**Background**

Commuters and visitors on campuses, trade fairs and waterfront paths want to cover a few kilometres without pedalling. We need a self-balancing scooter with a handlebar: two wheels side by side, ridden standing, driven by leaning. It is ridden on paving and packed paths and carried up stairs.

**Goals**

- Rider of 100 kg at 15 km/h, from a 36 V supply with 700 W of rated drive power.
- Climbs a 1 in 10 ramp with that rider.
- 12 km on a charge.
- Grips adjustable over at least 120 mm, to at least 1,000 mm above the ground.
- Steers without lifting a foot.
- Shows charge and faults to the standing rider.
- Doesn't drive with nobody aboard.
- Stands by itself when parked.

**Constraints**

- 20,000 a year; works cost at most 120 euros.
- At most 550 mm wide, 15 kg, and 180 mm from the ground to the soles.
- The underside clears 25 mm with the deck pitched 10 degrees either way.
- The structure carries a 120 kg rider, with threefold load on bumps.
- The handlebar takes 200 N forwards, backwards or sideways.
- Any sliding joint in the handlebar's support keeps 2.5 times its tube's depth engaged, the rule of ISO 4210-2.
- Rain and spray, no immersion.
- A repair shop can change a tyre with hand tools.
- Charges from our stock charger, 42 V and 2 A.
- Takes a stick-on phone holder with a 30 mm round base.

The maker is a light electric vehicle factory. It has assembly, painting, machining, presswork, welding and electronics lines, and the usual regional suppliers of forgings, extrusions, gears, springs, plastics, rubber, castings, powder-metal parts, batteries and cycle parts.

The designer's answer:

## What loads the scooter

- **Rider:** 120 kg is 1,180 N, so 590 N on each wheel, and three times that on a bump.
- **Ramp:** rider and scooter, 112 kg, need 110 N on 1 in 10, plus about 17 N of rolling drag. At a 115 mm wheel radius that is 127 × 0.115 / 2 = 7.3 N m per wheel.
- **Speed:** 15 km/h is 346 rpm.
- **Handlebar:** the bar stands 1,130 mm high and the steering axis 120 mm, so 200 N gives 202 N m at the column's foot. This sizes the steering unit.

## Choices that set the layout

| Question | Taken | Dropped, and why |
|---|---|---|
| Drive | Motor in each hub, no gears | Geared motors are smaller, but the balancing torque keeps changing sign and opens the backlash each time. A gearbox also costs more |
| Tyre | Pneumatic, 230 × 50 mm | A 165 mm wheel leaves (165 − 121) / 2 = 22 mm for rim and tyre round the motor's drum: solid rubber only, harsh on paving |
| Steering | Column tilts sideways | Hinged deck halves: the hinge must carry 590 × (210 − 109) = 60 N m, and the column loses its fixed base. A twisting bar doesn't follow the rider, who leans 15° at 10 km/h on a 3 m curve |
| Charge lamps | Under a lens in the deck | A display on the bar needs a cable through two telescoping joints and 36° of tilt. The cost aim decides against it |
| Body | One ribbed casting | A welded frame needs the same seats machined, and a welded bracket for every board as well |

The battery lies on the left, the controller on the right and the steering unit between them in front. The cover's floor is 62 mm up and the pads' tops are at 159 mm.

## Torque that never stops reversing

Each motor gives 9.7 N m rated and 14 N m at its peak. The stator is 108 mm across and 24 mm long, so rated torque asks for 9.7 / (2π × 0.054² × 0.024) = 22 kPa of shear in the air gap, at the upper end for an uncooled magnet motor. Rated current leaves 0.5 × 13.9² = 96 W of heat in each closed hub, so a heat run must show that the motor can hold it. Thirty magnets leave a 0.5 mm gap.

At 0.7 N m/A and 0.5 ohm, peak torque at full speed needs 25.3 + 10 = 35.3 V, which only a well-charged pack gives. The controller therefore lowers the top speed with the voltage left at peak torque, down to 15 × (30 − 10) / 25.3 = 12 km/h at 30 V. The 42 V charger fixes ten cells in series. The pack holds 158 Wh.

The wheel runs on a 6203 and a 6202. The axle is 16 mm where it is clamped, with an 8 mm bore for the leads. At the clamp's edge it sees 590 × 42 = 25 N m, about 75 MPa, or 225 on a bump, against at least 750 at yield for hardened 42CrMo4.

## A column that tilts but doesn't flop

The steering shaft runs in a 6205 and a 6204, 48.5 mm apart. 202 N m puts 4.2 kN on each; they bear 7.8 and 6.55 kN at rest. Four M8 bolts hold the housing to the chassis, with about 3 kN on each of the loaded pair.

A torsion spring of 4.5 mm wire grips one pin on the shaft's limit ring and one in the housing, so either tilt winds it up. Its rate is 206,000 × 4.5⁴ / (64 × 31.5 × 3) = 14 N m per radian, a little less with the give of its legs. Wound up by 15° when upright, it gives 3.6 N m, and 7.9 N m at the 18° stops. The column's weight pulls with under 3 N m there. A Hall element reads two magnets on the shaft, without contact.

The eye and socket at the column's foot are one casting. At the seal groove, bending gives 202,000 / 2,550 = 79 MPa before any stress raisers. This calls for heat-treated A356, since ordinary die castings blister in that treatment.

## Two telescoping joints

Above the crank that brings the bar forward, the upper tube has room for only 80 mm of travel: 88 mm would leave 42 mm of it engaged, 8 short of 2.5 × 20 = 50. So the lower tube slides too. The lower tube sinks 54 mm into the socket and the upper tube 80 mm into the lower: 134 mm together. Liners reaching 50 mm into the lower tube guide the upper one over all that stays engaged. A knob closes the slit socket; a set screw holds the upper tube.

The lower tube, 40 × 28 × 2.5 mm, sees 200 × 870 = 174 N m at the socket's mouth, or 93 MPa. The upper, 32 × 20 × 2.5 mm, sees about 80 MPa across its slot. Both are well inside the 240 MPa of 6061-T6, but these sums leave out the stop slot's end, 7 mm below the socket's mouth, and the softening at the screw boss's weld. Both must be worked out before release. The socket has only 0.12 mm of play, so the tubes are cold-drawn.

## Knowing that someone is aboard

Each tread floats 3 mm above the chassis and lands on it under the rider, so the chassis carries the weight, not the sensors. Two silicone buttons under each tread push pegs into infrared gates. A peg darkens its gate, and so does a dead emitter, so the controller also reads each foot board's current, which falls when an emitter dies or a supply core of the cable breaks. A broken signal core leaves the current as it is, so a pull-up on the main board and an equal resistor on the foot board hold a dark gate's signal at half voltage: a lit gate pulls it to nearly zero, and a broken core lets it rise to full. On either fault the controller shuts the drives down, but under way only once it has slowed the rider to a stand and warned him by buzzer and lamp to step off, or he is thrown.

## Materials and processes at 20,000 a year

| Pieces | Material | Process, and what it asks |
|---|---|---|
| Chassis, steering housing and cover, rims, motor covers, stator carriers, bar clamp and cap, stand block | A380 | Die-cast: draft and even walls; bearing and axle seats are cut afterwards |
| Column socket | A356 | Gravity die-cast, T6; bore and nose milled |
| Column tubes, crossbar | 6061-T6 | Column tubes bent at 62 mm radius before ageing to T6, in which they would crack; crossbar sawn |
| Axles, steering shaft | 42CrMo4 | Turned, milled, hardened, seats ground |
| Back irons; axle clamps | S235; S355 | Turned from tube; sawn and drilled |
| Limit ring | Sintered steel | Pressed: one profile, no undercut |
| Centring spring, parking stand | Spring steel | Bent wire |
| Heat plate | 5052-H32 | Stamped |
| Top shell; lens; bottom cover; pod | PC-ABS; PC; ABS V0; ABS | Injection moulded |
| Tread plates, battery bracket; liners | PA6-GF30; acetal | Injection moulded |
| Foot pads, grommets; gaskets | EPDM; foam | Die-cut: flat shapes |
| Foot buttons; grips | Silicone; EPDM | Compression moulded |

Stators, magnets, tyres with tubes, battery, bearings, knob, button, charging socket and screws are bought.

## Leads, water, assembly and service

Phase and Hall leads run through the axles to the main board. The column has no wires. A foam gasket and a foam collar round the steering housing seal the cover; weep holes drain its tail.

Wheels and steering unit go on the chassis first, then treads and shell. The controller and foot boards follow from below, the battery last, then the cover and column. For a tyre, the shop takes off the bottom cover, foot board and axle clamp, unplugs the motor, drops the wheel, lets out the air and undoes the valve's extension and six screws; the motor's cover is also the tyre's outer flange.

## Check against the brief

| Target | Verdict |
|---|---|
| 100 kg at 15 km/h, 36 V, 700 W | Speed met with a charged pack; 2 × 350 W awaits the heat run. Rated torque at full speed needs 32.2 V and peak torque 35.3, so the controller cuts the speed as the pack empties |
| 1 in 10 ramp | Steady torque suffices: 7.3 of 9.7 N m; balance on the ramp to be tested |
| 12 km | To be tested; allows 13 Wh/km |
| Grip height | Met: 996 to 1,130 mm |
| Steering, charge and fault display | Met: tilting column, deck lamps |
| No drive without rider | To be tested |
| Parking | Wire stand, leaning back 27°; to be tested |
| Width | Met: 498 mm over the valve caps, 480 over the fenders |
| Mass | Met: 12.3 kg expected, against 15 |
| Sole height | Met: 159 mm |
| Clearance | About 34 mm at 10° back, under the stand's catch, on unloaded tyres; their squash under the rider must stay within the 9 mm to spare, to be measured |
| 120 kg, threefold | To be tested; chassis estimated at 110 MPa against 160 |
| 200 N fore or aft | To be tested; socket estimated at 150 MPa locally against 190 |
| 200 N sideways | Missed by estimate: one fillet of the housing is estimated at 170 MPa against 160. It needs a larger radius or a thicker wall, for which the limit ring or the chassis's tunnel must make room, a new estimate and then the test |
| Engagement | Met at nominal size only: the socket keeps 2.5 × 28 = 70 mm of the lower tube, which keeps 2.5 × 20 = 50 mm of the upper. Tolerances need more, so both slots must stop their tubes sooner; the 134 mm of travel has room for that |
| Spray | To be tested |
| Tyre change | Met: hand tools suffice, as above; the film of sealant round the motor's cover must be renewed |
| Charger | Voltage and current met: 10 × 4.2 = 42 V, and 2 A of the socket's 5. Whether its plug fits the GX12 socket is to be asked of the buyer |
| Phone holder | Met: 33 mm pad |
| Cost | Not costed: a priced parts list must be held against the 120 euros; served by gearless hubs, a wireless column and shared castings |

Two more weak spots: peak torque balances only 28 / 981 = 29 mm of forward shift of a 100 kg rider, so the controller must slow him earlier. That takes torque too, and the ramp leaves only (28 − 14.6) / 981 = 14 mm: ride tests must show the reserve needed, and motors, controller and pack may have to grow in mass and cost. There is no friction brake, so on a full pack the controller slows descents until the windings can take the braking power as heat. On 1 in 10, 110 − 17 = 93 N asks 7.6 A of each motor, and the 2 × 0.5 × 7.6² = 58 W of heat allows only 0.6 m/s: a test must show that the rider can be held to that.

The release of the model that follows waits for the test of descents on a full pack, for all else left open above, and for these changes, which it doesn't have yet:

- housing fillet
- slots that stop both column tubes sooner
- torque reserve

design.py (build123d, millimetres) builds the pieces and their assembly, and ends with product, the parts list, where each made piece names the folder of its shop programs. Its other words: bodies: what moves as one, the first standing still; joins: how the copies of a body hold; joints: a tree, each at 0 in the pose drawn; after: joints that move first; holds_by: the pair that keeps a setting, or hand, or load; stops: copies that meet at the end of a range; rolls: how it runs on the floor; springs: their two ends; cables: drawn only; order: each copy with the way it comes from, and how far; show: about six seconds of the product at work; along: threaded on before the wire is fixed; window: a spring in windows of both bodies; bends: pressed aside as the other moves; carries: the load of its use; yearly: how many are made in a year; spec: the ratings, loads, sizes and flows of such a product; drives: what moves each axis; tools: tool points with their payload; balances: it walks, flies, swims or balances. Part 1 of 3:

FILE: design.py
"""Self-balancing scooter with handlebar. X is forward, Y to the rider's left, Z up."""

import functools
import math

from build123d import *


# ---------------------------------------------------------------- Sizes

# Wheels: z runs outward from the middle of the tyre, x up
tyre_r, tyre_w, track = 115, 50, 420
axle_z, wheel_y = tyre_r, track / 2
bead_r, bead_z, flange_r, flange_t = 67, 20, 77, 3.5  # ETRTO 50-134 rim
hub_r, hub_z, hub_crown, cast_r = 37, 28, 32, 0.8
cover_screw_r, cover_screws, cover_tap = 63.5, 6, (10, 12)  # depth of the thread and of the hole
valve_angle, valve_r, valve_d, valve_z, valve_hole = -20, 63.75, 6.4, 6, 8.6
valve_thread, valve_pitch = 7.7, 0.794  # Schrader 8V1, ISO 4570
rim_bore, iron_bore, iron_step, iron_top = 121, 114, 112, 13  # rotor
magnets, magnet_t, magnet_w, magnet_from = 30, 2.5, 11.3, -14
slots, stator_d, stator_bore, stack, tooth_w, coil_head = 27, 108, 66, 24, 5.6, 4
key, key_angle, key_z, key_proud, pilot_l = (3, 6), 120, -9, 1.5, 3.5  # the key sets the teeth to the Hall latches
inner_bearing, inner_bearing_z = (17, 40, 12), -30  # 6203
outer_bearing, outer_bearing_z, end_float = (15, 35, 11), 16, 0.5  # 6202, floating on the axle
rim_seat, cover_seat = (inner_bearing[1] - 0.02) / 2, (outer_bearing[1] - 0.02) / 2  # N7: the outer rings turn under the load
axle_d, axle_flat, axle_flat_end, axle_end, axle_step, axle_collar_d = 16, 6.5, -36.5, -80, -38, 21
lead_bore, lead_bore_end, lead_slot_w, lead_slot = 8, -6, 7, (-22, -7)
carrier_bore, carrier_z, carrier_lip_r, carrier_lip_top, pin_d, pin_z = 18, -2, 35.5, 17, 4, 8
hall_angle, hall_z, hall_r, hall_screw_r, hall_screw_angle = 62, -16.8, (25.5, 54), 29.5, 24

# Top shell
deck_z, skirt_z, wall, draft = 155, 135, 2.5, 2
deck_rear, deck_front, deck_shoulder = -129, 102, (89, 175)
edge_r, blend_r = 10, 4
fender_line = [(15, 167), (50, 169.5), (80, 173), (102, 178), (117, 187), (125, 199), (127, 210), (125, 222), (118, 234), (107, 243), (95, 248)]  # radius, y
fender_trim = [(-140, 150), (-127, 200), (-105, 223), (-60, 236), (0, 240), (60, 237), (105, 226), (128, 208), (140, 180)]  # x, y
lip_w, lip_h = 4, 0.8  # bead along the fenders' edges
spine_z, spine_front, notch_x = 132, 106, 92
spine_line = [(-120, 18), (-95, 27), (-50, 35), (10, 39.5), (125, 41)]  # x, radius
lens_x, lens_widest, lens_w, lens_proud = (-103, 50), 8, 32, 0.8
pad_y, pad_w, pad_t, pad_heel, pad_shoulder, pad_toe = 109, 108, 3, -119, -86, 78
shell_screws = [(-111, 0)] + [(x, side * y) for x, y in ((-108, 152), (32, 26), (80, 56)) for side in (-1, 1)]

# Tread plates and rider sensing
tread_z, tread_foot, tread_travel, tread_gap = 156, 145, 3, 0.8
tread_pins, tread_pin_d, tread_pin_tip = (-62, 40), 6, 139.5
button_x, button_y, button_tip, peg_d = 46, 148, 103, 3
collar_d, collar_h, guide_d, guide_z = 16.3, 2, 4, 108
foam = (60, 15, 12)
foot_board, foot_board_z, foot_post_x = (132, 30), 93, 60
indicator, indicator_at, indicator_screw_x = (110, 20), (-30, 0, 146), 48
pcb, foot_plug_x, indicator_plug, steering_plug = 1.6, 30, (-25, -3.5), (-10, 0)

# Chassis
chassis_top, chassis_t, chassis_foot, chassis_half, chassis_inset = 142, 3, 112, 176, 4.5
chassis_under, saddle_top, saddle_r = chassis_top - chassis_t, 157, 12
clamp_z, clamp_t, clamp_size = 109.5, 8, (52, 40)
clamp_y, clamp_bolt_x, clamp_bolt_y = 148, 17, 10
cross_rib_y, beam_x, beam_y, beam_foot, beam_t = 125, 41, 38, 100, 4.5  # two beams a side take the column's moment and the wheel's
end_wall_y, beam_ramp = 170, (105, 140)
shell_ribs = [((-114, 171), (74, 171)), ((-114, 8), (-114, 80)), ((-114, 48), (0, 48)), ((84, 66), (84, 125))]  # they back the shell and keep spray out
clamp_bolts = [(a * clamp_bolt_x, side * clamp_y + b * clamp_bolt_y) for side in (-1, 1) for a in (-1, 1) for b in (-1, 1)]
foot_posts = [(a * foot_post_x, side * button_y) for side in (-1, 1) for a in (-1, 1)]
buttons = [(a * button_x, side * button_y) for side in (-1, 1) for a in (-1, 1)]
indicator_posts = [(indicator_at[0] + a * indicator_screw_x, -4) for a in (-1, 1)]
plug_window = (indicator_at[0] + indicator_plug[0], indicator_plug[1])
tread_guides = [(x, side * pad_y) for x in tread_pins for side in (-1, 1)]

# Bottom cover
floor_z, tub_r, gasket_t, gasket_squeeze = 62, (17, 36, 12), 3, 1  # radii at the rear, in front and at the ends
tub_rim = chassis_under - gasket_t + gasket_squeeze
tub_screws = [(-100, 0)] + [(x, side * y) for x, y in ((-98, 154), (66, cross_rib_y), (68, 66)) for side in (-1, 1)]
grille_at, grille_hole, grille_pitch, cloth_d, cloth_t = (-50, -55), 3, 5.5, 42, 0.3
axle_notch_r, grommet_t, grommet_squeeze, nose_notch_r = 12, 3, 0.4, 37.5
nose_seal_x, nose_seal_t, nose_squeeze = 88, 10, 2
weep_d, weeps = 3, [(-104, -135), (-109, -65), (-109, -39), (-104, 135)]
panel_x, panel_z, switch_y, switch_d, socket_y, socket_d = -124.5, 92, -133, 16, -109, 12

stand_wire, stand_w, stand_r, stand_pin = 4, 20, 8, 26
stand_leg, stand_toe, stand_kink, stand_fold = 36, 12, 25, 180
stand_at, stand_stop_x, stand_screw, stand_heel = (-96, -52, 57), (17, 23), (20, 22), (22, 62, 17)
stand_pad_t, stand_wing, catch_x, catch_lip = 3.5, 8.4, (11, 16.5), 1
stand_screws = [(stand_at[0] + stand_screw[0], stand_at[1] + side * stand_screw[1]) for side in (-1, 1)]

# Battery and controller
pack, pack_hump, pack_at = (135, 90, 38), (66, 76, 20), (-44.5, 59, 130.3)
bracket_z = 118
bracket_screws = [(x, pack_at[1] + b * 53.5) for x in (-82, -26) for b in (-1, 1)]
heat_plate, heat_plate_at, heat_screw, standoff = (140, 98, 3), (-45, -58, 133), (63, 43), 10
heat_screws = [(heat_plate_at[0] + a * heat_screw[0], heat_plate_at[1] + b * heat_screw[1]) for a in (-1, 1) for b in (-1, 1)]
main_board, board_screw, fuse_at, fuse_peg = (104, 94), (34, 42), (-12.8, -31.6), 2.4
fet_pad_x, fet_screw_x, fet_pitch, bridge_pitch = 48, 65, 13, 26
fet_rows = [(k - 2.5) * fet_pitch for k in range(6)]
phase_x, phase_hole, tab_pitch, fet_hole = 39.5, 1.4, 5.08, 1.1  # 6.3 mm blade tabs
main_plugs = {"battery": (-19, -40), "indicator": (-3, -42), "steering": (10, -42), "left hall": (22, -42), "left foot": (16, -35), "charger": (-23, 41), "button": (-12, 42), "right hall": (1, 42), "right foot": (16, 42)}

# Steering unit: lengths along x
steer_z, steer_range = 120, 18
rear_bearing, rear_bearing_x = (20, 47, 14), 42  # 6204, floating on the shaft
front_bearing, front_bearing_x = (25, 52, 15), 90  # 6205. 200 N at the bar puts 4.2 kN on each; they bear 6.55 and 7.8 at rest
housing_x, housing_r, housing_flange, housing_boss = (43, 106), 27.5, 5, (16, 17)  # the bosses: diameter, height
housing_nose_r, housing_cheek, nose_cone = 33, 29, (60, 74)
housing_webs, housing_web_t = (53, 73.5, 82.5), 4.5
window_x, window_half, window_draft, window_r = (58, 88), 19, 2, 2
roof_to, roof_r = 74.5, 4
steer_bolts = [(x, side * 41) for x in (54, 78) for side in (-1, 1)]
steer_screws = [(a * 21.5, b * 21.5) for a in (-1, 1) for b in (-1, 1)]  # y, z
pedestal_screws = [(side * 31, -3.5) for side in (-1, 1)]  # y, z
housing_taps = {4: (10, 12), 3: (7, 9)}  # depth of the thread and of the hole
shaft_taps = {8: (20, 24), 3: (7, 9)}
shaft_x, shaft_collar_d, hex_blank_d, hex_af, hex_play = (41.5, 140), 30, 24, 21, 0.08
limit_x, limit_r, limit_half = (78.5, 86.5), 31.5, 18
spring_wire, spring_r, spring_turns, spring_pitch, spring_bend_r, spring_tip, spring_free, spring_x = 4.5, 15.75, 3, 4.8, 9, 38, -15, 68.85
spring_pin_d, driver_pin, anchor_pin = 6, (25.5, 28), (33, 35)  # distance under the axis, length
sleeve_d, sleeve_flange = 25, (35, 57.7, 1.5)  # diameter, x, thickness
sensor_x, sensor_r, sensor_screw, magnet_screw, magnet_gap = 29, 18, 14, 6, 10
steer_cover_r, steer_cover_x, steer_cover_hub = 38, (98, 108.5), 109.5

eye_d, eye_x, eye_nose_d, eye_recess, eye_washer = 49, (111.5, 150), 35.2, 141, (8.5, 30, 5)  # the nose bears on the whole face of the 6205's inner ring
eye_draft = 7.5
foot_x, lean, crank, rake, reach = 132, -5.5, 32, 2, 48
socket_tube, socket_to = (47, 35), 141
lower_tube, lower_legs = (40, 28, 2.5), (522, 97, 133)  # both tubes slide, so they are cold-drawn to +-0.05 across, inside and out
upper_tube, upper_legs = (32, 20, 2.5), (213, 93)
bend_r = 62
stem_travel, height_travel, upper_tail = 54, 80, 50  # 2.5 tube depths stay in the lower tube
stem_least, stem_play, stop_screw_at, stop_boss_x, drain_d = 70, 0.12, 77, -21.5, 3  # 2.5 tube depths stay in the socket, as in ISO 4210-2
slit_w, slit_to, slit_saw, pinch_at, pinch_lug, pinch_seat = 2, 102, 50, (-21, 130), (15.5, 31, -27.5), 14.2
knob_stud, knob_neck = 30, 10
boss_d, boss_h = 16, 9
set_screw_at, set_screw_l, liner_peg_at = -20, 30, -35
liner_l, liner_flange, liner_play = 50, 2, 0.25
bar_d, bar_wall, bar_length, bar_span = 22, 2.5, 308, 316
grip_line = [(12.5, 54), (15, 72), (16.2, 100), (16, 135), (15.5, 156)]  # radius, distance from the middle
barrel_r, barrel_half, sleeve_from, tube_stop, clamp_gap = 16, 36, -44, -14, 0.8
bar_screws, bar_boss_z = [(-36.5, 13.5), (-22.5, 13.5), (0, 14.5)], -22  # x, height of the head's seat
pod, pod_r, pod_shift, pod_floor, pod_waist, pod_top, pod_wall = (95, 60), 7, 1, 18.5, 27.5, 38, 2
pod_sole, pod_sole_x, pod_edge_r, pod_seam = (61, 50), -12, 1, 0.25
pod_feet = [(x, side * y) for x, y in ((-29.5, 9.5), (0, 17)) for side in (-1, 1)]
pod_screws = [(pod_shift + a * 39, b * 23.5) for a in (-1, 1) for b in (-1, 1)]
disc_d, disc_x = 33, 7.5


# ---------------------------------------------------------------- Shared shapes

MIN = (Align.CENTER, Align.CENTER, Align.MIN)


def sin(angle):
    return math.sin(math.radians(angle))


def cos(angle):
    return math.cos(math.radians(angle))


def tan(angle):
    return math.tan(math.radians(angle))


def polar(r, angle):
    return r * cos(angle), r * sin(angle)


def hollow_corners(face):
    """The corners of a section that point into the metal."""
    found = []
    for corner in face.vertices():
        a, b = [(e % 0) if (e @ 0 - Vector(corner)).length < 1e-4 else -(e % 1) for e in face.edges() if e.distance_to(corner) < 1e-4]
        if a.get_angle(b) < 150 and not face.is_inside(Vector(corner) + (a + b).normalized() * 0.05):
            found.append(corner)
    return found


def turned(*points, blend=0.0):
    """A solid of revolution about z, from its (radius, z) corners; a casting's hollow corners are blended."""
    with BuildPart() as body:
        with BuildSketch(Plane.XZ) as section:
            with BuildLine():
                Polyline(*points, close=True)
            make_face()
            if blend:
                fillet(hollow_corners(section.face()), blend)
        revolve(axis=Axis.Z)
    return body.part


def post(at, root, tip, d, slope=0.0):
    """An upright boss or hole from z = root to z = tip, d across at its tip and drafted toward its root."""
    body = turned((0, root), (d / 2 + abs(tip - root) * tan(slope), root), (d / 2, tip), (0, tip))
    return Pos(*at) * body


def rib(a, b, root, tip, t, slope=1.0):
    """An upright rib from a to b, t thick at its tip."""
    run, grow = Vector(b) - Vector(a), 2 * abs(tip - root) * tan(slope)
    with BuildPart() as body:
        with BuildSketch(Plane(((a[0] + b[0]) / 2, (a[1] + b[1]) / 2, root), x_dir=run, z_dir=(0, 0, tip - root))):
            Rectangle(run.length + grow, t + grow)
        extrude(amount=abs(tip - root), taper=slope)
    return body.part


def block(size, r, root, tip, slope=0.0, at=(0, 0)):
    """A round-cornered block of that size at z = root, drafted toward z = tip."""
    with BuildPart() as body:
        with BuildSketch(Plane((*at, root), x_dir=(1, 0, 0), z_dir=(0, 0, tip - root))):
            RectangleRounded(*size, r)
        extrude(amount=abs(tip - root), taper=slope)
    return body.part


def sector(r, span, angle=0):
    with BuildSketch() as shape:
        with BuildLine():
            arc = CenterArc((0, 0), r, angle - span / 2, span)
            Polyline(arc @ 1, (0, 0), arc @ 0)
        make_face()
    return shape.sketch


def flat_oval(width, depth, thickness=0):
    """A column section: depth along x, width along y."""
    with BuildSketch() as shape:
        SlotOverall(width, depth, rotation=90)
        if thickness:
            SlotOverall(width - 2 * thickness, depth - 2 * thickness, rotation=90, mode=Mode.SUBTRACT)
    return shape.sketch


def deck_plan(inset, half, corner_r=0):
    """The deck's outline: straight at the rear, bowed in front."""
    sag = deck_front - deck_shoulder[0]
    bow_r = (deck_shoulder[1] ** 2 + sag**2) / (2 * sag)
    with BuildSketch() as plan:
        with BuildLine():
            corner_x = deck_front - bow_r + math.sqrt((bow_r - inset) ** 2 - half**2)
            ThreePointArc((corner_x, -half), (deck_front - inset, 0), (corner_x, half))
            Polyline((corner_x, half), (deck_rear + inset, half), (deck_rear + inset, -half), (corner_x, -half))
        make_face()
        if corner_r:
            fillet(plan.vertices(), corner_r)
    return plan.sketch


def chassis_plan(inset, z, down=False):
    """The chassis's outline, set in all round, at height z."""
    plan = deck_plan(chassis_inset + inset, chassis_half - inset, max(12 - inset, 3))
    return Plane((0, 0, z), x_dir=(1, 0, 0), z_dir=(0, 0, -1 if down else 1)) * plan


def notch(r, z, toward, plane, depth):
    """A round-ended, drafted slot about height z, open upward (1) or downward (-1)."""
    with BuildPart() as body:
        with BuildSketch(plane):
            with BuildLine():
                a, b = polar(r, -toward * 3), polar(r, 180 + toward * 3)
                arc = ThreePointArc((a[0], z + a[1]), (0, z - toward * r), (b[0], z + b[1]))
                mouth = a[0] + 60 * tan(3)
                Polyline(arc @ 0, (mouth, z + a[1] + toward * 60), (-mouth, z + a[1] + toward * 60), arc @ 1)
            make_face()
        extrude(amount=depth)
    return body.part


# ---------------------------------------------------------------- Top shell, lens and treads


def inside_of(points, inset):
    curve = Edge.make_spline([Vector(p) for p in points])
    spots = [curve.param_at_point(Vector(p)) for p in points]
    return [curve @ u + (curve % u).rotate(Axis.Z, 90) * inset for u in spots]


def creases(part):
    """The hollow edges of a body."""
    found = []
    for edge in part.edges():
        middle = edge @ 0.5
        normals = [face.normal_at(middle) for face in part.faces() if any(edge.is_same(e) for e in face.edges())]
        if len(normals) == 2 and normals[0].dot(normals[1]) < 0.999 and part.is_inside(middle + (normals[0] - normals[1]).normalized() * 0.1, 1e-4):
            found.append(edge)
    return found


@functools.cache
def spine_body(inset):
    with BuildPart() as spine:
        with BuildSketch(Plane.XY.offset(spine_z)):
            with BuildLine():
                back = Spline([(x, r - inset) for x, r in spine_line])
                Polyline(back @ 0, (spine_line[0][0], 0), (spine_line[-1][0], 0), back @ 1)
            make_face()
        revolve(axis=Axis((0, 0, spine_z), (1, 0, 0)), revolution_arc=180)
    return spine.part


@functools.cache
def fender_bodies(inset):
    with BuildPart() as fender:
        with BuildSketch(Plane.XY.offset(axle_z)):
            with BuildLine():
                crown = Spline(inside_of(fender_line, inset))
                Polyline(crown @ 0, ((crown @ 0).X, (crown @ 1).Y), crown @ 1)
            make_face()
        revolve(axis=Axis((0, 0, axle_z), (0, -1, 0)), revolution_arc=180)
    return [fender.part, fender.part.mirror(Plane.XZ)]


@functools.cache
def shell_body(inset):
    """Deck, fenders and spine, blended into one body."""
    with BuildPart() as body:
        extrude(Plane.XY.offset(steer_z) * deck_plan(inset, 260), amount=deck_z - inset - steer_z, taper=draft)
        fillet([e for e in body.edges().group_by(Axis.Z)[-1] if e.length > 300], edge_r - inset)
        add([*fender_bodies(inset), spine_body(inset)])
        with Locations((0, 0, skirt_z - 2)):
            Box(400, 484, 200, align=MIN, mode=Mode.INTERSECT)
        fillet(creases(body.part), blend_r + inset)
        with Locations(Pos(spine_front - inset, 0, skirt_z) * Rot(0, -draft, 0)):
            Box(40, 200, 200, align=(Align.MIN, Align.CENTER, Align.CENTER), mode=Mode.SUBTRACT)
    return body.part


def pad_plan(grow=0.0):
    with BuildSketch() as plan:
        half = pad_w / 2
        with BuildLine():
            Polyline((pad_toe, half), (pad_shoulder, half), (pad_heel, 0), (pad_shoulder, -half), (pad_toe, -half), close=True)
        make_face()
        fillet(plan.vertices().group_by(Axis.X)[-1], 25)
        fillet(plan.vertices().filter_by(lambda v: v.X < 0), 22)
        if grow:
            offset(amount=grow)
    return plan.sketch


def lens_plan(grow):
    """A long egg, blunt in front."""
    with BuildSketch() as plan:
        with BuildLine():
            EllipticalCenterArc((lens_widest, 0), lens_x[1] - lens_widest + grow, lens_w / 2 + grow, start_angle=-90, arc_size=180)
            with BuildLine(mode=Mode.PRIVATE) as tail:
                EllipticalCenterArc((0, 0), lens_widest - lens_x[0] + grow, lens_w / 2 + grow, start_angle=90, arc_size=180)
            add(Pos(lens_widest, 0) * tail.line)
        make_face()
    return plan.sketch


def lens_prism(grow, slope=0.0, low=148, high=176):
    with BuildPart() as body:
        if slope:
            loft([Pos(0, 0, z) * lens_plan(grow - (z - low) * tan(slope)) for z in (low, high)], ruled=True)
        else:
            extrude(Pos(0, 0, low) * lens_plan(grow), amount=high - low)
    return body.part


def shell_notch():
    return notch(steer_cover_r + 1, steer_z, -1, Plane.YZ.offset(notch_x), 120)


def fender_edge(line, at_foot, at_top):
    """What lies between the two fenders' edges, set in by so much below and above."""
    with BuildPart() as body:
        for z, inset in ((skirt_z, at_foot), (skirt_z + 115, at_top)):
            with BuildSketch(Plane.XY.offset(z)):
                with BuildLine():
                    left = Spline([(x, y - inset) for x, y in line])
                    right = Spline([(x, inset - y) for x, y in line])
                    Line(left @ 0, right @ 0)
                    Line(left @ 1, right @ 1)
                make_face()
        loft(ruled=True)
    return body.part


@functools.cache
def shell_skin():
    """The shell's outside, trimmed round the wheels and beaded there, with its windows."""
    with BuildPart() as beads:
        add(fender_bodies(-lip_h))
        add(fender_edge([(p.X, p.Y) for p in inside_of(fender_trim, -lip_w)], 1, -1), mode=Mode.SUBTRACT)
        split(bisect_by=Plane.XY.offset(skirt_z))
    with BuildPart() as skin:
        add([shell_body(0), beads.part])
        add(fender_edge(fender_trim, -1, 0.1), mode=Mode.INTERSECT)
        for side in (-1, 1):
            extrude(Pos(0, side * pad_y, deck_z - wall - 1) * pad_plan(tread_gap), amount=wall + 2, mode=Mode.SUBTRACT)
        add([lens_prism(0.15), shell_notch()], mode=Mode.SUBTRACT)
    return skin.part


@functools.cache
def shell_room():
    """The hollow under the shell, less its screw bosses."""
    with BuildPart() as room:
        add(shell_body(wall))
        add([post(at, deck_z + 15, chassis_top, 7.2, 1) for at in shell_screws], mode=Mode.SUBTRACT)
        add([post((x, y), chassis_top - 1, deck_z + 3 if 0 < abs(y) < 30 else deck_z - 1.9, 2.7, 0.5) for x, y in shell_screws])
    return room.part


def make_top_shell():
    with BuildPart() as shell:
        add(shell_skin())
        add(shell_room(), mode=Mode.SUBTRACT)
    return shell.part


def make_lens():
    with BuildPart() as lens:
        add(spine_body(-lens_proud) & lens_prism(0.05, 0.6))
        add(spine_body(wall) & lens_prism(2.5))  # bonding flange
        add(spine_body(wall + 1.8), mode=Mode.SUBTRACT)
        add(spine_body(1.5) & lens_prism(-2), mode=Mode.SUBTRACT)
    return lens.part


def make_foot_pad():
    with BuildPart() as pad:
        extrude(pad_plan(), amount=pad_t)
    return pad.part


def make_tread_plate():
    """Floats in the shell's window, with its flange under the shell; under the rider all its ribs lie on the chassis."""
    under, flange_top = tread_z - wall, deck_z - wall
    with BuildPart() as plate:
        extrude(Pos(0, 0, flange_top) * pad_plan(), amount=tread_z - flange_top)
        extrude(Pos(0, 0, flange_top - 2) * pad_plan(3), amount=2)
        extrude(Pos(0, 0, flange_top - 2) * Rot(180, 0, 0) * pad_plan(), amount=flange_top - 2 - tread_foot, taper=1)
        extrude(Pos(0, 0, tread_foot) * pad_plan(-2.1), amount=under - tread_foot, taper=1, mode=Mode.SUBTRACT)
        add([rib((x, y), (pad_toe - 1.2, y), under, tread_foot, 1.5) for x, y in ((-114.5, 0), (-103, 25), (-103, -25))])
        add([rib((x, -y), (x, y), under, tread_foot, 1.5) for x, y in ((-85, 50), (-62, 53), (-33, 53), (-11, 25), (11, 25), (33, 53), (59, 51.8))])
        add([post((x, 0), under, tread_pin_tip, tread_pin_d, 0.5) for x in tread_pins])
        add([post((x, 0), tread_z + 0.1, tread_foot + 1, 2.8, 1) for x in tread_pins], mode=Mode.SUBTRACT)
    return plate.part


def make_foot_button():
    """A silicone dome, stretched over a collar of the chassis, which it seals. Its peg ends 1.5 above an infrared gate's beam, and 1.5 below it under the rider."""
    top, knee, bore = tread_z - wall + 0.5, chassis_top + collar_h + 0.3, collar_d / 2 - 0.3
    with BuildPart() as button:
        add(turned((0, top), (4.5, top), (4.6, top - 2.2), (bore + 1, knee + 0.6), (bore + 1.9, knee), (bore + 2, chassis_top), (bore + 0.05, chassis_top), (bore, knee), (2.8, top - 2.7),
                   (peg_d / 2, button_tip + 0.3), (peg_d / 2 - 0.3, button_tip), (0, button_tip)))
    return button.part


def make_foam_strip():
    """Springs the inner side of a tread, and cushions the battery."""
    with BuildPart() as strip:
        add(block(foam[:2], 2, 0, foam[2]))
    return strip.part


# ---------------------------------------------------------------- Chassis and bottom cover


def saddle(grow):
    """The tunnel over the steering housing."""
    top, half = saddle_top + grow, housing_cheek + 1 + grow
    with BuildPart() as body:
        with BuildSketch(Plane.YZ.offset(housing_x[0] - 4 - grow)) as shape:
            with BuildLine():
                Polyline((-half, steer_z + 1.5 - 20 * (not grow)), (1.5 - half, top), (half - 1.5, top), (half, steer_z + 1.5 - 20 * (not grow)), close=True)
            make_face()
            fillet(shape.vertices().group_by(Axis.Y)[-1], saddle_r + grow)
        extrude(amount=90)
        split(bisect_by=Plane((housing_x[0] - 4 - grow, 0, chassis_under), z_dir=(cos(3), 0, -sin(3))))
    return body.part


def axle_groove(side, d):
    return notch(d / 2, axle_z, -1, Plane.XZ.offset(-side * clamp_y + 30), -60)


def axle_pocket(side):
    return block((19, 41), 2, chassis_top, axle_z + axle_d / 2 + 3, 2.5, (0, side * clamp_y))


def beam(side):
    """Runs from the steering pad to the end wall and takes the wheel's moment: 120 kg at 3 g leaves the casting under 110 MPa."""
    with BuildPart() as body:
        add(rib((beam_x, side * beam_y), (beam_x, side * end_wall_y), chassis_under, beam_foot, beam_t, 1.3))
        with BuildSketch(Plane.YZ.offset(beam_x)):
            ramp = [(beam_ramp[0], beam_foot), (chassis_half, beam_foot), (chassis_half, chassis_foot), (beam_ramp[1], chassis_foot)]
            Polygon(*[(side * y, z) for y, z in ramp][::side], align=None)
        extrude(amount=beam_t, both=True, mode=Mode.SUBTRACT)
    return body.part


def chassis_cores():
    """Holes that the die forms from below."""
    holes = [post(at, clamp_z - 1, chassis_top + 0.5, 4.6, 1.3) for at in clamp_bolts]
    holes += [post(at, steer_z - 1, chassis_top + 0.5, 5, 1.5) for at in steer_bolts]
    holes += [post(at, chassis_under - 1, chassis_top + 0.5, 4, 3) for at in shell_screws]
    return holes + [block((17, 11), 2, chassis_under - 0.5, indicator_at[2], 3, plug_window)]


def chassis_cups():
    """Holes that the die forms from above: guides for the treads' pins and the buttons' pegs, and cores in the steering pads."""
    cups = [post(at, chassis_top + 0.5, tread_pin_tip - tread_travel - 0.5, tread_pin_d + 0.8, 2) for at in tread_guides]
    cups += [post(at, chassis_top + collar_h + 0.5, guide_z, guide_d, 2.5) for at in buttons]
    return cups + [block(size, 2.5, chassis_top + 0.5, steer_z + 7, 2.5, (x, side * y)) for size, x, y in (((5.6, 12), 45, 40), ((5.6, 6), 87.5, 44.3)) for side in (-1, 1)]


@functools.cache
def chassis_casting():
    front_wall = deck_front - chassis_inset - 5.5
    with BuildPart() as chassis:
        extrude(chassis_plan(0, chassis_under), amount=chassis_t)
        with BuildPart() as rim:
            extrude(chassis_plan(3.8, chassis_under, down=True), amount=chassis_under - chassis_foot, taper=1.3)
            extrude(chassis_plan(7.2, chassis_foot), amount=chassis_under - chassis_foot, taper=1.3, mode=Mode.SUBTRACT)
            with BuildPart():
                extrude(chassis_plan(3.8, chassis_under, down=True), amount=chassis_under - beam_foot, taper=1.3)
                extrude(chassis_plan(4.7 + beam_t, beam_foot), amount=chassis_under - beam_foot, taper=1.3, mode=Mode.SUBTRACT)
                add(block((60, 2 * cross_rib_y + 2), 2, chassis_under, beam_foot, 1.3, (front_wall, 0)), mode=Mode.INTERSECT)
            add(block((30, 2 * beam_y + 1), 2, beam_foot - 1, steer_z + 1.5, 1.5, (front_wall, 0)), mode=Mode.SUBTRACT)
        for side in (-1, 1):
            add(rib((-119, side * cross_rib_y), (84, side * cross_rib_y), chassis_under, chassis_foot, 3.4, 1.3))
            add(beam(side))
            add([rib((a, side * 40), (b, side * 40), chassis_under, steer_z + 1, t, 1.5) for a, b, t in ((beam_x, 53, 20), (53, 80, 4), (80, front_wall - 1, 20))])
            add([rib((a * button_x, side * button_y), (a * foot_post_x, side * button_y), chassis_under, steer_z + 1.5, 2.2, 1.5) for a in (-1, 1)])
            add(rib((0, side * (cross_rib_y - 1)), (0, side * (wheel_y + axle_step - 0.7)), chassis_under, clamp_z, 24, 1.3))
            add([rib((a[0], side * a[1]), (b[0], side * b[1]), chassis_top, deck_z - wall - 0.3, 1.8, 2) for a, b in shell_ribs])
        add([rib((x, y), (beam_x, y), chassis_under, chassis_foot, 3.4, 1.3) for x, y in clamp_bolts if x > 0])  # they tie the axle blocks to the beams
        keel = [tub_screws[0], bracket_screws[0], (15, bracket_screws[0][1])]
        add([rib(a, b, chassis_under, steer_z, 2.4, 1.5) for a, b in zip(keel, keel[1:])])
        for a in (-1, 1):  # heat leaves the controller's plate through these
            x = heat_plate_at[0] + a * (heat_screw[0] - 4.5)
            add(rib((x, heat_plate_at[1] - heat_screw[1]), (x, heat_plate_at[1] + heat_screw[1]), chassis_under, heat_plate_at[2], 4, 3))
        add([post(at, chassis_under, clamp_z, 15, 1) for at in clamp_bolts])
        add([post(at, chassis_under, steer_z - 0.5, 15, 1.5) for at in steer_bolts])
        add([rib((x, math.copysign(housing_cheek + 2, y)), (x, y), chassis_under, steer_z + 2, 8, 1.5) for x, y in steer_bolts])  # they tie the bosses to the tunnel
        add([post(at, chassis_under, guide_z, 9.5, 2) for at in buttons] + [post(at, chassis_top, chassis_top + collar_h, collar_d, 2) for at in buttons])
        add([post(at, chassis_under, foot_board_z, 6.2, 1) for at in foot_posts])
        add([post(at, chassis_under, chassis_foot, 7.4, 1) for at in tub_screws])
        add([post(at, chassis_under, bracket_z, 7.4, 1.2) for at in bracket_screws])
        add([post(at, chassis_under, heat_plate_at[2], 8, 3) for at in heat_screws])
        add([post(at, chassis_under, heat_plate_at[2] + 0.6, 11.5, 3) for at in tread_guides])
        add(block((21.5, 15.5), 4, chassis_top, indicator_at[2] - 1, 3, plug_window))
        add([post(at, chassis_top, indicator_at[2], 6.2, 3) for at in indicator_posts])
        with BuildPart() as hood:
            add(saddle(chassis_t))
            with BuildPart(mode=Mode.INTERSECT):
                extrude(chassis_plan(0.2, chassis_top), amount=20, taper=3)
                extrude(chassis_plan(0.2, chassis_under), amount=chassis_t)
                add(block((front_wall - housing_x[0] + 0.5, 2 * housing_cheek + 6.4), 1, chassis_under, steer_z + 1.5, 1.5, ((front_wall + housing_x[0] + 0.5) / 2, 0)))
        add(saddle(0), mode=Mode.SUBTRACT)
        add(block((24, 2 * nose_notch_r + 1.6), 1.5, beam_foot - 1, chassis_under, 1.2, (nose_seal_x + 9.6, 0)), mode=Mode.SUBTRACT)  # room for the nose seal
        add(Pos(0, 0, steer_z) * along_x(post((0, 0), nose_seal_x - 1.5, deck_front, 2 * housing_nose_r + 6)), mode=Mode.SUBTRACT)
        for side in (-1, 1):
            add([axle_pocket(side), axle_groove(side, axle_d - 1.6)], mode=Mode.SUBTRACT)
        add(chassis_cores() + chassis_cups(), mode=Mode.SUBTRACT)
    return chassis.part


# Tapped holes, all from below: place, thread, z of the mouth, depth of the thread, depth of the drill's full diameter
chassis_taps = [(at, 8, clamp_z, 20, 34) for at in clamp_bolts] + [(at, 8, steer_z, 22, 24) for at in steer_bolts]
chassis_taps += [(at, 4, chassis_foot, 12, 15) for at in tub_screws] + [(at, 4, bracket_z, 12, 15) for at in bracket_screws]
chassis_taps += [(at, 4, heat_plate_at[2], 9, 11) for at in heat_screws] + [(at, 3, foot_board_z, 8, 10) for at in foot_posts]
chassis_taps += [(at, 3, chassis_under, 7, 9) for at in indicator_posts]
coarse_pitch = {3: 0.5, 4: 0.7, 5: 0.8, 6: 1, 8: 1.25}
tap_drill = {3: 2.5, 4: 3.3, 5: 4.2, 6: 5, 8: 6.8}


def tapped(d, thread, drilled):
    """A tapped hole from z = 0 toward +z, with its drill's point."""
    r = tap_drill[d] / 2
    return turned((0, -1), (d / 2, -1), (d / 2, thread), (r, thread), (r, drilled), (0, drilled + r * tan(20)))


def make_chassis():
    with BuildPart() as chassis:
        add(chassis_casting())
        add([post(at, steer_z - 1, steer_z, 15.5) for at in steer_bolts], mode=Mode.SUBTRACT)
        for side in (-1, 1):
            with BuildSketch(Plane.XZ.offset(-side * clamp_y)):
                with Locations((0, axle_z - 10)):
                    SlotCenterToCenter(20, axle_d, rotation=90)
            extrude(amount=30, both=True, mode=Mode.SUBTRACT)
        add([Pos(*at, z) * tapped(d, thread, drilled) for at, d, z, thread, drilled in chassis_taps], mode=Mode.SUBTRACT)
    return chassis.part


def make_axle_clamp():
    """Bears on the axle's flat, clear of the chassis; its bolts take 6 N m."""
    with BuildPart() as clamp:
        Box(*clamp_size, clamp_t, align=MIN)
        with GridLocations(2 * clamp_bolt_x, 2 * clamp_bolt_y, 2, 2):
            Hole(4.5)
    return clamp.part


def tub_notches():
    slots_for_axles = [notch(axle_notch_r, axle_z, 1, Plane.XZ.offset(side * 168), side * 80) for side in (-1, 1)]
    return slots_for_axles + [notch(nose_notch_r, steer_z, 1, Plane.YZ.offset(85), 80)]


@functools.cache
def tub_body(inset):
    with BuildPart() as body:
        extrude(Pos(0, 0, tub_rim) * Rot(180, 0, 0) * deck_plan(chassis_inset + inset + 0.1, chassis_half - inset - 0.1), amount=tub_rim - floor_z - inset, taper=draft)
        for end, r in zip((0, -1), tub_r):
            fillet(body.edges().group_by(Axis.Z)[0].sort_by(Axis.X)[end], r - inset)
        ends = [body.faces().sort_by(Axis.Y)[end] for end in (0, -1)]
        fillet([e for face in ends for e in face.edges() if e.center().Z < tub_rim - 1], tub_r[2] - inset)
    return body.part


def heel(inset):
    """A square corner in the cover's rounded tail, on which the stand bears."""
    length, width, height = stand_heel
    return block((length - 2 * inset, width - 2 * inset), 4 - inset, floor_z + height, floor_z + inset, draft, (stand_at[0] - stand_stop_x[1] - 2 + length / 2, stand_at[1]))


def make_bottom_cover():
    across = Plane.YZ.offset(panel_x)
    with BuildPart() as cover:
        add([tub_body(0), heel(0)])
        add([tub_body(wall), heel(wall)], mode=Mode.SUBTRACT)
        with BuildPart():
            add([post(at, floor_z, chassis_foot, 13, 1) for at in tub_screws])
            add([post(at, floor_z, floor_z + 13, 7.2, 1) for at in stand_screws])
            add([rib((deck_rear, y), (x, y), floor_z, floor_z + 12, 1.4) for x, y in stand_screws])
            add(tub_body(wall / 2) + heel(wall / 2), mode=Mode.INTERSECT)
        add([post(at, floor_z - 1, chassis_foot - wall, 8.8, 1) for at in tub_screws], mode=Mode.SUBTRACT)
        add([post(at, chassis_foot - 3, chassis_foot + 1, 4.5) for at in tub_screws], mode=Mode.SUBTRACT)
        add([post(at, floor_z - 1, floor_z + 11, 2.7, 0.5) for at in stand_screws] + tub_notches(), mode=Mode.SUBTRACT)
        add([post(at, floor_z - 1, floor_z + wall + 0.5, weep_d, 1) for at in weeps], mode=Mode.SUBTRACT)  # water leaves at the tail, where the parked scooter is lowest
        with BuildSketch(Plane((*grille_at, floor_z))):  # the buzzer's grille
            Circle(grille_hole / 2)
            for k in (1, 2, 3):
                with PolarLocations(k * grille_pitch, 6 * k):
                    Circle(grille_hole / 2)
        extrude(amount=wall, mode=Mode.SUBTRACT)
        with BuildSketch(across.offset(3)):  # flat seat for the button and the socket
            with Locations(((switch_y + socket_y) / 2, panel_z)):
                SlotCenterToCenter(socket_y - switch_y, 22)
        extrude(amount=-3, taper=3)
        with BuildSketch(across):
            for y, d in ((switch_y, switch_d), (socket_y, socket_d)):
                with Locations((y, panel_z)):
                    Circle(d / 2 + 0.15)
        extrude(amount=8, mode=Mode.SUBTRACT)
    return cover.part


def make_cover_gasket():
    """Keeps spray out; its ends butt on the nose seal."""
    with BuildPart() as gasket:
        extrude(chassis_plan(0, 0), amount=gasket_t)
        extrude(chassis_plan(3.5, 0), amount=gasket_t, mode=Mode.SUBTRACT)
        with Locations((deck_front, 0)):
            Box(40, 2 * (nose_notch_r + nose_squeeze), 10, mode=Mode.SUBTRACT)
    return gasket.part


def make_axle_grommet():
    """Fills the cover's notch round the axle; x is up."""
    r, rise = axle_notch_r + grommet_squeeze, tub_rim - axle_z
    with BuildPart() as grommet:
        with BuildSketch():
            with BuildLine():
                arc = CenterArc((0, 0), r, 93, 174)
                mouth_y = r / cos(3) + rise * tan(3)
                Polyline(arc @ 1, (rise, -mouth_y), (rise, mouth_y), arc @ 0)
            make_face()
            Circle(inner_bearing[0] / 2 - grommet_squeeze, mode=Mode.SUBTRACT)
        extrude(amount=grommet_t)
    return grommet.part


def make_nose_seal():
    """A collar round the steering housing, squeezed by the chassis's tunnel above and by the cover's notch below. x is up."""
    r, shoulder = nose_notch_r + nose_squeeze, chassis_under - steer_z + nose_squeeze
    half, crown = housing_cheek + nose_squeeze, saddle_top - steer_z + nose_squeeze
    with BuildPart() as seal:
        with BuildSketch() as shape:
            with BuildLine():
                arc = CenterArc((0, 0), r, 90, 180)
                Polyline(arc @ 1, (shoulder, -r), (shoulder, -half), (crown, -half), (crown, half), (shoulder, half), (shoulder, r), arc @ 0)
            make_face()
            fillet(shape.vertices().group_by(Axis.X)[-1], saddle_r + nose_squeeze)
            Circle(housing_nose_r, mode=Mode.SUBTRACT)
        extrude(amount=nose_seal_t)
    return seal.part


def make_grille_cloth():
    """Water-repellent: sound passes, spray doesn't."""
    with BuildPart() as cloth:
        Cylinder(cloth_d / 2, cloth_t, align=MIN)
    return cloth.part


stand_top = floor_z - stand_at[2]
stand_side = [(0, stand_pin, 0), (0, stand_w / 2, 0), (stand_leg, stand_w / 2, 0), (stand_leg + stand_toe * cos(stand_kink), stand_w / 2, -stand_toe * sin(stand_kink))]
stand_line = [(x, -y, z) for x, y, z in stand_side] + stand_side[::-1]


def make_parking_stand():
    """Folded, its toe hangs 12 under the cover for a shoe to catch; put down, the toe lies flat on the floor."""
    with BuildPart() as stand:
        with BuildLine() as path:
            FilletPolyline(*stand_line, radius=stand_r)
        with BuildSketch(Plane.XZ.offset(stand_pin)):
            Circle(stand_wire / 2)
        sweep(path=path.line)
    return stand.part


catch_w, tongue_t = stand_w - stand_wire - 0.4, 1.5


def stand_seats():
    """The recesses for the pad's wings and tongues, and the groove for the wire's ends."""
    half = stand_pin + 0.3
    return [block((stand_wing + 0.8, 2 * half + 0.6), 0.5, stand_top, stand_top - stand_pad_t, 2), notch(stand_wire / 2 + 0.1, 0, 1, Plane.XZ.offset(-half), 2 * half),
            block((2 * stand_stop_x[1] - 3, catch_w - 3), 0.5, stand_top, stand_top - tongue_t, 2)]


def stand_window():
    """The legs swing through it."""
    return block((2 * stand_stop_x[0], stand_w + 2 * stand_r + 0.6), 1.5, stand_top, -6, -2)


def make_stand_block():
    """A frame whose cross bars are the stand's stops. Its screws stand 40 ahead of the bar that takes the load."""
    half, plate_z = stand_pin + 3.5, stand_wire / 2
    rear, front = -stand_stop_x[1], stand_screw[0] + 5
    with BuildPart() as holder:
        add(block((front - rear, 2 * half), 3, stand_top, plate_z, 2, ((front + rear) / 2, 0)))
        add(block((14, 2 * half - 0.4), 2, plate_z, -5, 2))
        add([rib((-stand_stop_x[0], side * (half - 2)), (stand_stop_x[0], side * (half - 2)), plate_z, -4, 2.6, 2) for side in (-1, 1)])
        add([*stand_seats(), stand_window()], mode=Mode.SUBTRACT)
        add([post((stand_screw[0], side * stand_screw[1]), plate_z - 0.1, stand_top + 0.1, 3.9, 2) for side in (-1, 1)], mode=Mode.SUBTRACT)
    return holder.part


def make_stand_pad():
    """Its wings press on the wire's ends. The legs snap over one of its two catches when folded, and over the other when put down."""
    under, neck, lip = stand_top - stand_pad_t, catch_w / 2, (stand_w - stand_wire) / 2 + catch_lip
    with BuildPart() as pad:
        add(block((stand_wing, 2 * stand_pin), 1, stand_top, under, 1))
        add(block((2 * catch_x[1], catch_w - 0.4), 1, stand_top, under, 1))
        add(block((2 * stand_stop_x[1] - 4, catch_w - 4), 1, stand_top, stand_top - tongue_t, 1))
        for a in (-1, 1):
            with BuildSketch(Plane.YZ.offset(a * catch_x[0])):
                side = [(neck - 0.4, under), (neck, -0.5), (lip, -2), (lip, -2.6), (neck - 1, -4.6), (neck - 3.5, -4.6), (neck - 4, under)]
                for b in (-1, 1):
                    Polygon(*[(b * y, z) for y, z in side][::-b], align=None)
            extrude(amount=a * (catch_x[1] - catch_x[0] - 1))
    return pad.part


def make_battery_bracket():
    floor, (x, y) = pack_at[2] - pack[2], pack_at[:2]
    with BuildPart() as bracket:
        add(block((pack[0] + 6, pack[1] + 6), 8, bracket_z, floor - wall, 1, (x, y)))
        for at in bracket_screws:
            add(block((14, 14), 4, bracket_z, bracket_z - 3, 0, (at[0], at[1] + math.copysign(1, y - at[1]))))
        add(block((pack[0] + 1.4, pack[1] + 1.4), 5.7, bracket_z, floor, 1, (x, y)), mode=Mode.SUBTRACT)
        add(block((pack_hump[0] + 4, pack_hump[1] + 3), 5, floor - 4, floor + 1, 0, (x, y)), mode=Mode.SUBTRACT)
        add([post(at, bracket_z - 4, bracket_z + 1, 4.5) for at in bracket_screws], mode=Mode.SUBTRACT)
    return bracket.part


def grid(x, y):
    return [(a * x, b * y) for a in (-1, 1) for b in (-1, 1)]


fet_screws = [(a * fet_screw_x, y) for a in (-1, 1) for y in fet_rows]


def plate_with_holes(size, r, t, holes):
    with BuildPart() as plate:
        add(block(size, r, 0, t))
        for d, places in holes:
            with Locations(*places):
                Hole(d / 2)
    return plate.part


def make_heat_plate():
    return plate_with_holes(heat_plate[:2], 3, heat_plate[2], [(4.5, grid(*heat_screw)), (4.2, grid(*board_screw)), (3, fet_screws)])


def make_main_board():
    legs = [(a * fet_pad_x, y + k * 2.54) for a in (-1, 1) for y in fet_rows for k in (-1, 0, 1)]
    phases = [(a * phase_x, k * bridge_pitch + b * tab_pitch / 2) for a in (-1, 1) for k in (-1, 0, 1) for b in (-1, 1)]
    return plate_with_holes(main_board, 3, pcb, [(3.2, grid(*board_screw)), (fet_hole, legs), (phase_hole, phases), (fuse_peg, [fuse_at])])


def make_foot_board():
    return plate_with_holes(foot_board, 3, pcb, [(3.2, [(a * foot_post_x, 0) for a in (-1, 1)])])


def make_indicator_board():
    return plate_with_holes(indicator, 3, pcb, [(3.2, [(x - indicator_at[0], y) for x, y in indicator_posts])])


# ---------------------------------------------------------------- Wheels

cover_holes = [polar(cover_screw_r, 30 + k * 360 / cover_screws) for k in range(cover_screws)]
hall_screws = [polar(hall_screw_r, a * hall_screw_angle) for a in (-1, 1)]
rim_back = inner_bearing_z - 2
rim_lip_r = 16


@functools.cache
def rim_casting():
    """The tyre's seat and inner flange, and the motor's drum."""
    seat, bore, out = inner_bearing[1] / 2, rim_bore / 2, -bead_z - flange_t
    with BuildPart() as rim:
        add(turned((rim_lip_r - 0.5, rim_back), (rim_lip_r - 0.5, inner_bearing_z + 0.4), (seat - 0.8, inner_bearing_z + 0.4), (seat - 0.3, -18.5), (seat + 3.8, -18.5), (seat + 4.1, -23), (42, -23), (55, 0.4 - bead_z),
                   (bore - 1.1, 0.4 - bead_z), (bore - 0.3, bead_z + 0.4), (bead_r - 0.5, bead_z + 0.4), (bead_r, -bead_z), (flange_r + 0.4, -bead_z), (flange_r + 0.2, out), (57, out), (43, -26.5), (seat + 4.6, -26.5), (seat + 4.3, rim_back), blend=cast_r))
        add(Pos(valve_r, 0) * Rot(0, 0, 90) * notch(valve_d / 2 + 0.6, valve_z, 1, Plane.XZ.offset(-4.6), 9.4), mode=Mode.SUBTRACT)
    return rim.part


def make_rim():
    seat, bore = rim_seat, rim_bore / 2
    with BuildPart() as rim:
        add(rim_casting())
        add(turned((0, rim_back - 1), (rim_lip_r, rim_back - 1), (rim_lip_r, inner_bearing_z), (seat, inner_bearing_z), (seat, -19), (seat + 1, -18), (0, -18)), mode=Mode.SUBTRACT)
        add(turned((50, -bead_z), (bore, -bead_z), (bore, bead_z - 0.4), (bore + 0.4, bead_z), (bead_r, bead_z), (bead_r, bead_z + 1), (50, bead_z + 1)), mode=Mode.SUBTRACT)
        add(turned((flange_r, -30), (flange_r + 2, -30), (flange_r + 2, 0), (flange_r, 0)), mode=Mode.SUBTRACT)
        add([Pos(*at, bead_z) * Rot(180, 0, 0) * tapped(3, *cover_tap) for at in cover_holes], mode=Mode.SUBTRACT)
    return rim.part


def motor_cover_holes():
    """The valve's thread passes through the last of them, and an O-ring seals its shank there."""
    outside = bead_z + flange_t + 0.5
    return [post(at, outside, bead_z - 1, 3.3, 3) for at in cover_holes] + [post((valve_r, 0), outside, bead_z - 3.1, valve_hole, 1.5)]


@functools.cache
def motor_cover_casting():
    """The wheel's bright face: a rolled lip, a flat dish and a domed hub."""
    seat, face, floor = outer_bearing[1] / 2, bead_z + flange_t, outer_bearing_z + outer_bearing[2]
    with BuildPart() as cover:
        with BuildSketch(Plane.XZ) as section:
            with BuildLine():
                Polyline((0, floor + 2.5), (13, floor + 1.4), (13.2, floor - 0.4), (seat - 0.8, floor - 0.4), (seat - 0.3, outer_bearing_z), (seat + 3.6, outer_bearing_z), (seat + 4, hub_z - 0.5), (hub_r - 3.5, hub_z - 2.3), (hub_r - 3, bead_z + 0.5),
                         (57, bead_z + 0.5), (57.2, bead_z - 3), (rim_bore / 2 + 0.3, bead_z - 3), (rim_bore / 2 + 0.5, bead_z - 0.4), (flange_r + 0.5, bead_z - 0.4), (flange_r + 0.3, face), (flange_r - 1.5, face + 1.8), (flange_r - 4, face + 1.8),
                         (flange_r - 7, face), (hub_r + 0.3, face), (hub_r, hub_z - 1), (hub_r - 1.2, hub_z))
                ThreePointArc((hub_r - 1.2, hub_z), (22, hub_crown - 1.7), (9, hub_crown - 0.5))
                Line((9, hub_crown - 0.5), (8, hub_crown + 0.4))
                TangentArc((0, hub_crown + 1.2), (8, hub_crown + 0.4), tangent=(1, 0))
                Line((0, hub_crown + 1.2), (0, floor + 2.5))
            make_face()
            fillet(hollow_corners(section.face()), cast_r)
        revolve(axis=Axis.Z)
        add([rib(polar(seat + 2.5, a), polar(hub_r - 2, a), hub_z - 0.4, bead_z + 1, 2, 3) for a in range(0, 360, 60)])
        add(motor_cover_holes(), mode=Mode.SUBTRACT)
    return cover.part


spigot_d = rim_bore - 0.06  # the film of sealant on it is left out


def make_motor_cover():
    seat, floor = cover_seat, outer_bearing_z + outer_bearing[2]
    with BuildPart() as cover:
        add(motor_cover_casting())
        add(turned((0, outer_bearing_z - 0.5), (seat + 1, outer_bearing_z - 0.5), (seat, outer_bearing_z + 0.5), (seat, floor), (0, floor)), mode=Mode.SUBTRACT)
        add(turned((spigot_d / 2 - 1, bead_z - 3.5), (spigot_d / 2, bead_z - 2.5), (spigot_d / 2, bead_z), (flange_r, bead_z), (flange_r, 30), (85, 30), (85, bead_z - 3.5)), mode=Mode.SUBTRACT)
    return cover.part


iron_d = rim_bore + 0.1


def make_back_iron():
    """Carries the magnets, which stand side by side on its shoulder; knurled, since the rim lets go of it when hot, and pressed in."""
    with BuildPart() as iron:
        add(turned((iron_step / 2, -bead_z), (iron_d / 2 - 0.8, -bead_z), (iron_d / 2, 0.8 - bead_z), (iron_d / 2, iron_top), (iron_bore / 2 + 0.5, iron_top), (iron_bore / 2, iron_top - 0.5),
                   (iron_bore / 2, magnet_from), (iron_step / 2, magnet_from)))
    return iron.part


# The axle's steps from the chassis outward: diameter, z of the far end
axle_steps = [(axle_d - 0.03, axle_step), (inner_bearing[0] + 0.01, inner_bearing_z + inner_bearing[2]), (axle_collar_d, carrier_z), (carrier_bore + 0.05, outer_bearing_z - end_float), (outer_bearing[0] - 0.02, outer_bearing_z + outer_bearing[2])]


def stepped(start, steps, lead=0.5):
    """The outline of a shaft, with a lead-in on each step."""
    points, z = [], start
    for k, (d, end) in enumerate(steps):
        rises, falls = k == 0 or d > steps[k - 1][0], k == len(steps) - 1 or d > steps[k + 1][0]
        first = min(lead, (d - steps[k - 1][0]) / 4) if k else lead
        last = min(lead, (d - steps[k + 1][0]) / 4) if k < len(steps) - 1 else lead
        points += [(d / 2 - first, z), (d / 2, z + first)] if rises else [(d / 2, z)]
        points += [(d / 2, end - last), (d / 2 - last, end)] if falls else [(d / 2, end)]
        z = end
    return points

def make_axle():
    """Hollow, for the motor's leads."""
    # The plug of silicone that seals and grips the leads in the bore is left out
    r = lead_bore / 2
    with BuildPart() as axle:
        add(turned((r + 0.5, axle_end), *stepped(axle_end, axle_steps), (0, axle_steps[-1][1]), (0, lead_bore_end + r * tan(20)), (r, lead_bore_end), (r, axle_end + 0.5)))
        with Locations((-axle_flat, 0, axle_flat_end)):
            Box(5, 20, 60, align=(Align.MAX, Align.CENTER, Align.MAX), mode=Mode.SUBTRACT)
        with BuildSketch(Plane.YZ):
            with Locations((0, sum(lead_slot) / 2)):
                SlotCenterToCenter(lead_slot[1] - lead_slot[0], lead_slot_w, rotation=90)
        extrude(amount=15, mode=Mode.SUBTRACT)
        with Locations((0, 0, pin_z)):
            Cylinder(pin_d / 2, 30, rotation=(90, 0, 0), mode=Mode.SUBTRACT)
    return axle.part


carrier_windows = [polar(22, a) for a in range(2, 360, 60)]
carrier_posts = [polar(hall_screw_r, hall_angle + a * hall_screw_angle) for a in (-1, 1)]
carrier_d, pilot_r = stator_bore + 0.08, stator_bore / 2 - 0.05
# The stator's seat: a lead-in, a pilot on which the core finds the key, and the press fit
carrier_seat = [(pilot_r - 0.3, -stack / 2), (pilot_r, 0.8 - stack / 2), (pilot_r, pilot_l - stack / 2), (carrier_d / 2, pilot_l + 0.5 - stack / 2), (carrier_d / 2, stack / 2)]
key_place = Rot(0, 0, key_angle) * Pos(stator_bore / 2 + key_proud, 0, key_z) * Rot(0, -90, 0)


@functools.cache
def carrier_casting():
    """Holds the stator on the axle."""
    bore, r, web = carrier_bore / 2, stator_bore / 2, carrier_z + 3
    with BuildPart() as carrier:
        add(turned((bore - 0.3, carrier_z), (bore - 0.8, outer_bearing_z - 2), (14, outer_bearing_z - 2), (14.5, web), (r - 4, web), (r - 3.4, carrier_lip_top), (carrier_lip_r - 0.2, carrier_lip_top), (carrier_lip_r, stack / 2 - 0.4),
                   (r + 0.8, stack / 2 - 0.4), (r + 0.3, -stack / 2), (r - 3.4, -stack / 2), (r - 3.9, carrier_z), blend=cast_r))
        add([post(at, carrier_z, hall_z, 5.8, 1.5) for at in carrier_posts])
        add([post(at, carrier_z - 0.01, web + 0.01, 8, 3) for at in carrier_windows], mode=Mode.SUBTRACT)
    return carrier.part


def make_stator_carrier():
    """The press takes it by its cross holes and the axle by its flat, so that the holes for the pin line up."""
    bore = carrier_bore / 2
    with BuildPart() as carrier:
        add(carrier_casting())
        add(turned((0, carrier_z - 0.5), (bore + 1, carrier_z - 0.5), (bore, carrier_z + 0.5), (bore, 20), (0, 20)), mode=Mode.SUBTRACT)
        add(turned((carrier_seat[0][0], -13), *carrier_seat, (40, stack / 2), (40, -13)), mode=Mode.SUBTRACT)
        add(key_place * post((0, 0), 0, key[1], key[0]), mode=Mode.SUBTRACT)
        with Locations((0, 0, pin_z)):
            Cylinder(pin_d / 2, 80, rotation=(90, 0, 0), mode=Mode.SUBTRACT)
        add([Pos(*at, hall_z) * turned((0, -1), (1.25, -1), (1.25, 7), (0, 7.7)) for at in carrier_posts], mode=Mode.SUBTRACT)
    return carrier.part


hall_span, hall_latch_r, hall_pad_r = 2 * hall_screw_angle + 20, 51.6, 28.5


def make_hall_board():
    """Three latches look at the ends of the magnets."""
    with BuildPart() as board:
        with BuildSketch():
            add(sector(hall_r[1], hall_span))
            Circle(hall_r[0], mode=Mode.SUBTRACT)
            with Locations(*hall_screws):
                Circle(1.6, mode=Mode.SUBTRACT)
        extrude(amount=pcb)
    return board.part


def make_stator_core():
    with BuildPart() as core:
        with BuildSketch():
            Circle(stator_d / 2)
            Circle(stator_d / 2 - 2.5, mode=Mode.SUBTRACT)
            with PolarLocations(stator_d / 2, slots, start_angle=180 / slots):
                Rectangle(8, 2.2, mode=Mode.SUBTRACT)
            with PolarLocations(stator_d / 2 - 10, slots):
                Rectangle(17, tooth_w)
            Circle(stator_bore / 2 + 5)
            Circle(stator_bore / 2, mode=Mode.SUBTRACT)
            with PolarLocations(stator_bore / 2, 1, start_angle=key_angle):
                Rectangle(2 * key_proud + 0.6, key[0] + 0.06, mode=Mode.SUBTRACT)
        extrude(amount=stack / 2, both=True)
    return core.part


phase_tags = [polar(28, a) for a in (-32, -16, 0)]
tag_z = -stack / 2 - 2.5


def make_stator_winding():
    """A coil on each tooth, the ring that links them, and a solder tag for each phase."""
    with BuildPart() as coil:
        for r, side in ((stator_bore / 2 + 6, 1.6), (stator_d / 2 - 5, 2.6)):
            with BuildSketch(Plane.YZ.offset(r)):
                SlotOverall(stack + 2 * coil_head, tooth_w + 2 * side, rotation=90)
        loft(ruled=True)
        Box(stator_d + 2, tooth_w, stack, mode=Mode.SUBTRACT)
    with BuildPart() as winding:
        with PolarLocations(0, slots):
            add(coil.part)
        add(turned((36, tag_z - 1), (41, tag_z - 1), (41, tag_z + 1), (36, tag_z + 1)))
        add([rib(at, (at[0] * 1.35, at[1] * 1.35), tag_z - 0.8, tag_z + 0.8, 3, 0) for at in phase_tags])
    return winding.part


def make_rotor_magnet():
    with BuildPart() as magnet:
        with BuildSketch(Plane.XY.offset(magnet_from)):
            Circle(iron_bore / 2 - 0.02)
            Circle(iron_bore / 2 - magnet_t, mode=Mode.SUBTRACT)
            Rectangle(iron_bore, magnet_w, align=(Align.MIN, Align.CENTER), mode=Mode.INTERSECT)
        extrude(amount=iron_top - 1 - magnet_from)
    return magnet.part


casing = 4.5


def tyre_section(inset):
    middle, r, foot = tyre_r - tyre_w / 2, tyre_w / 2 - inset, bead_z - inset * 1.3
    with BuildSketch(Plane.XZ) as shape:
        with BuildLine():
            crown = CenterArc((middle, 0), r, -112, 224)
            Polyline(crown @ 1, (flange_r + 0.5, foot), (bead_r + max(inset - casing, 0), foot), (bead_r + max(inset - casing, 0), -foot), (flange_r + 0.5, -foot), crown @ 0)
        make_face()
    return shape.sketch


def make_tyre():
    with BuildPart() as tyre:
        revolve(tyre_section(0), axis=Axis.Z)
        revolve(tyre_section(casing), axis=Axis.Z, mode=Mode.SUBTRACT)
        for a in (-1, 1):  # tread
            r, z = polar(tyre_w / 2, a * 12)
            with Locations((0, 0, z)):
                Torus(tyre_r - tyre_w / 2 + r, 1.3, mode=Mode.SUBTRACT)
        with PolarLocations(0, 30):
            with Locations(*[Pos(tyre_r - tyre_w / 2, 0) * Rot(0, a * 40, 0) * Pos(tyre_w / 2 + 1, 0) * Rot(a * 20, 0, 0) for a in (-1, 1)]):
                Box(6, 2.5, 16, mode=Mode.SUBTRACT)
    return tyre.part


valve_top, valve_grip = bead_z + flange_t + 6.5, 6


def make_inner_tube():
    with BuildPart() as tube:
        revolve(tyre_section(casing), axis=Axis.Z)
        revolve(tyre_section(casing + 1.1), axis=Axis.Z, mode=Mode.SUBTRACT)
        with Locations((bead_r, 0, valve_z)):
            Cylinder(valve_d / 2, 4, rotation=(0, 90, 0), mode=Mode.SUBTRACT)
    return tube.part


def make_valve_stem():
    """The tube's own brass valve, bent through a right angle."""
    with BuildPart() as stem:
        with BuildLine() as path:
            FilletPolyline((bead_r + 1.5, 0, valve_z), (valve_r, 0, valve_z), (valve_r, 0, valve_top), radius=valve_d / 2 + 0.1)
        with BuildSketch(Plane((bead_r + 1.5, 0, valve_z), z_dir=(1, 0, 0))):
            Circle(valve_d / 2)
        sweep(path=path.line)
        add(post((valve_r, 0), valve_top - valve_grip, valve_top, valve_thread))
    return stem.part


valve_mouth = Pos(valve_r, 0, valve_top + 2) * Rot(0, 0, 122) * Rot(0, 85, 0)


def make_valve_elbow():
    with BuildPart() as elbow:
        add(post((valve_r, 0), valve_top - valve_grip, valve_top + 2, 9.6))
        with Locations(valve_mouth):
            Sphere(4.9)
            Cylinder(valve_thread / 2, 22, align=MIN)
        add(post((valve_r, 0), valve_top - valve_grip - 1, valve_top, valve_thread), mode=Mode.SUBTRACT)
    return elbow.part


def make_valve_cap():
    bore = valve_thread / 2
    with BuildPart() as cap:
        add(turned((bore, 16), (5, 16), (5, 25), (3.8, 27), (0, 27), (0, 22), (bore, 22)))
    return cap.part


# ---------------------------------------------------------------- Steering unit but for its front cover


def along_x(shape):
    return Rot(0, 90, 0) * shape


def seat_r(bearing):
    return (bearing[1] - 0.015) / 2  # M7
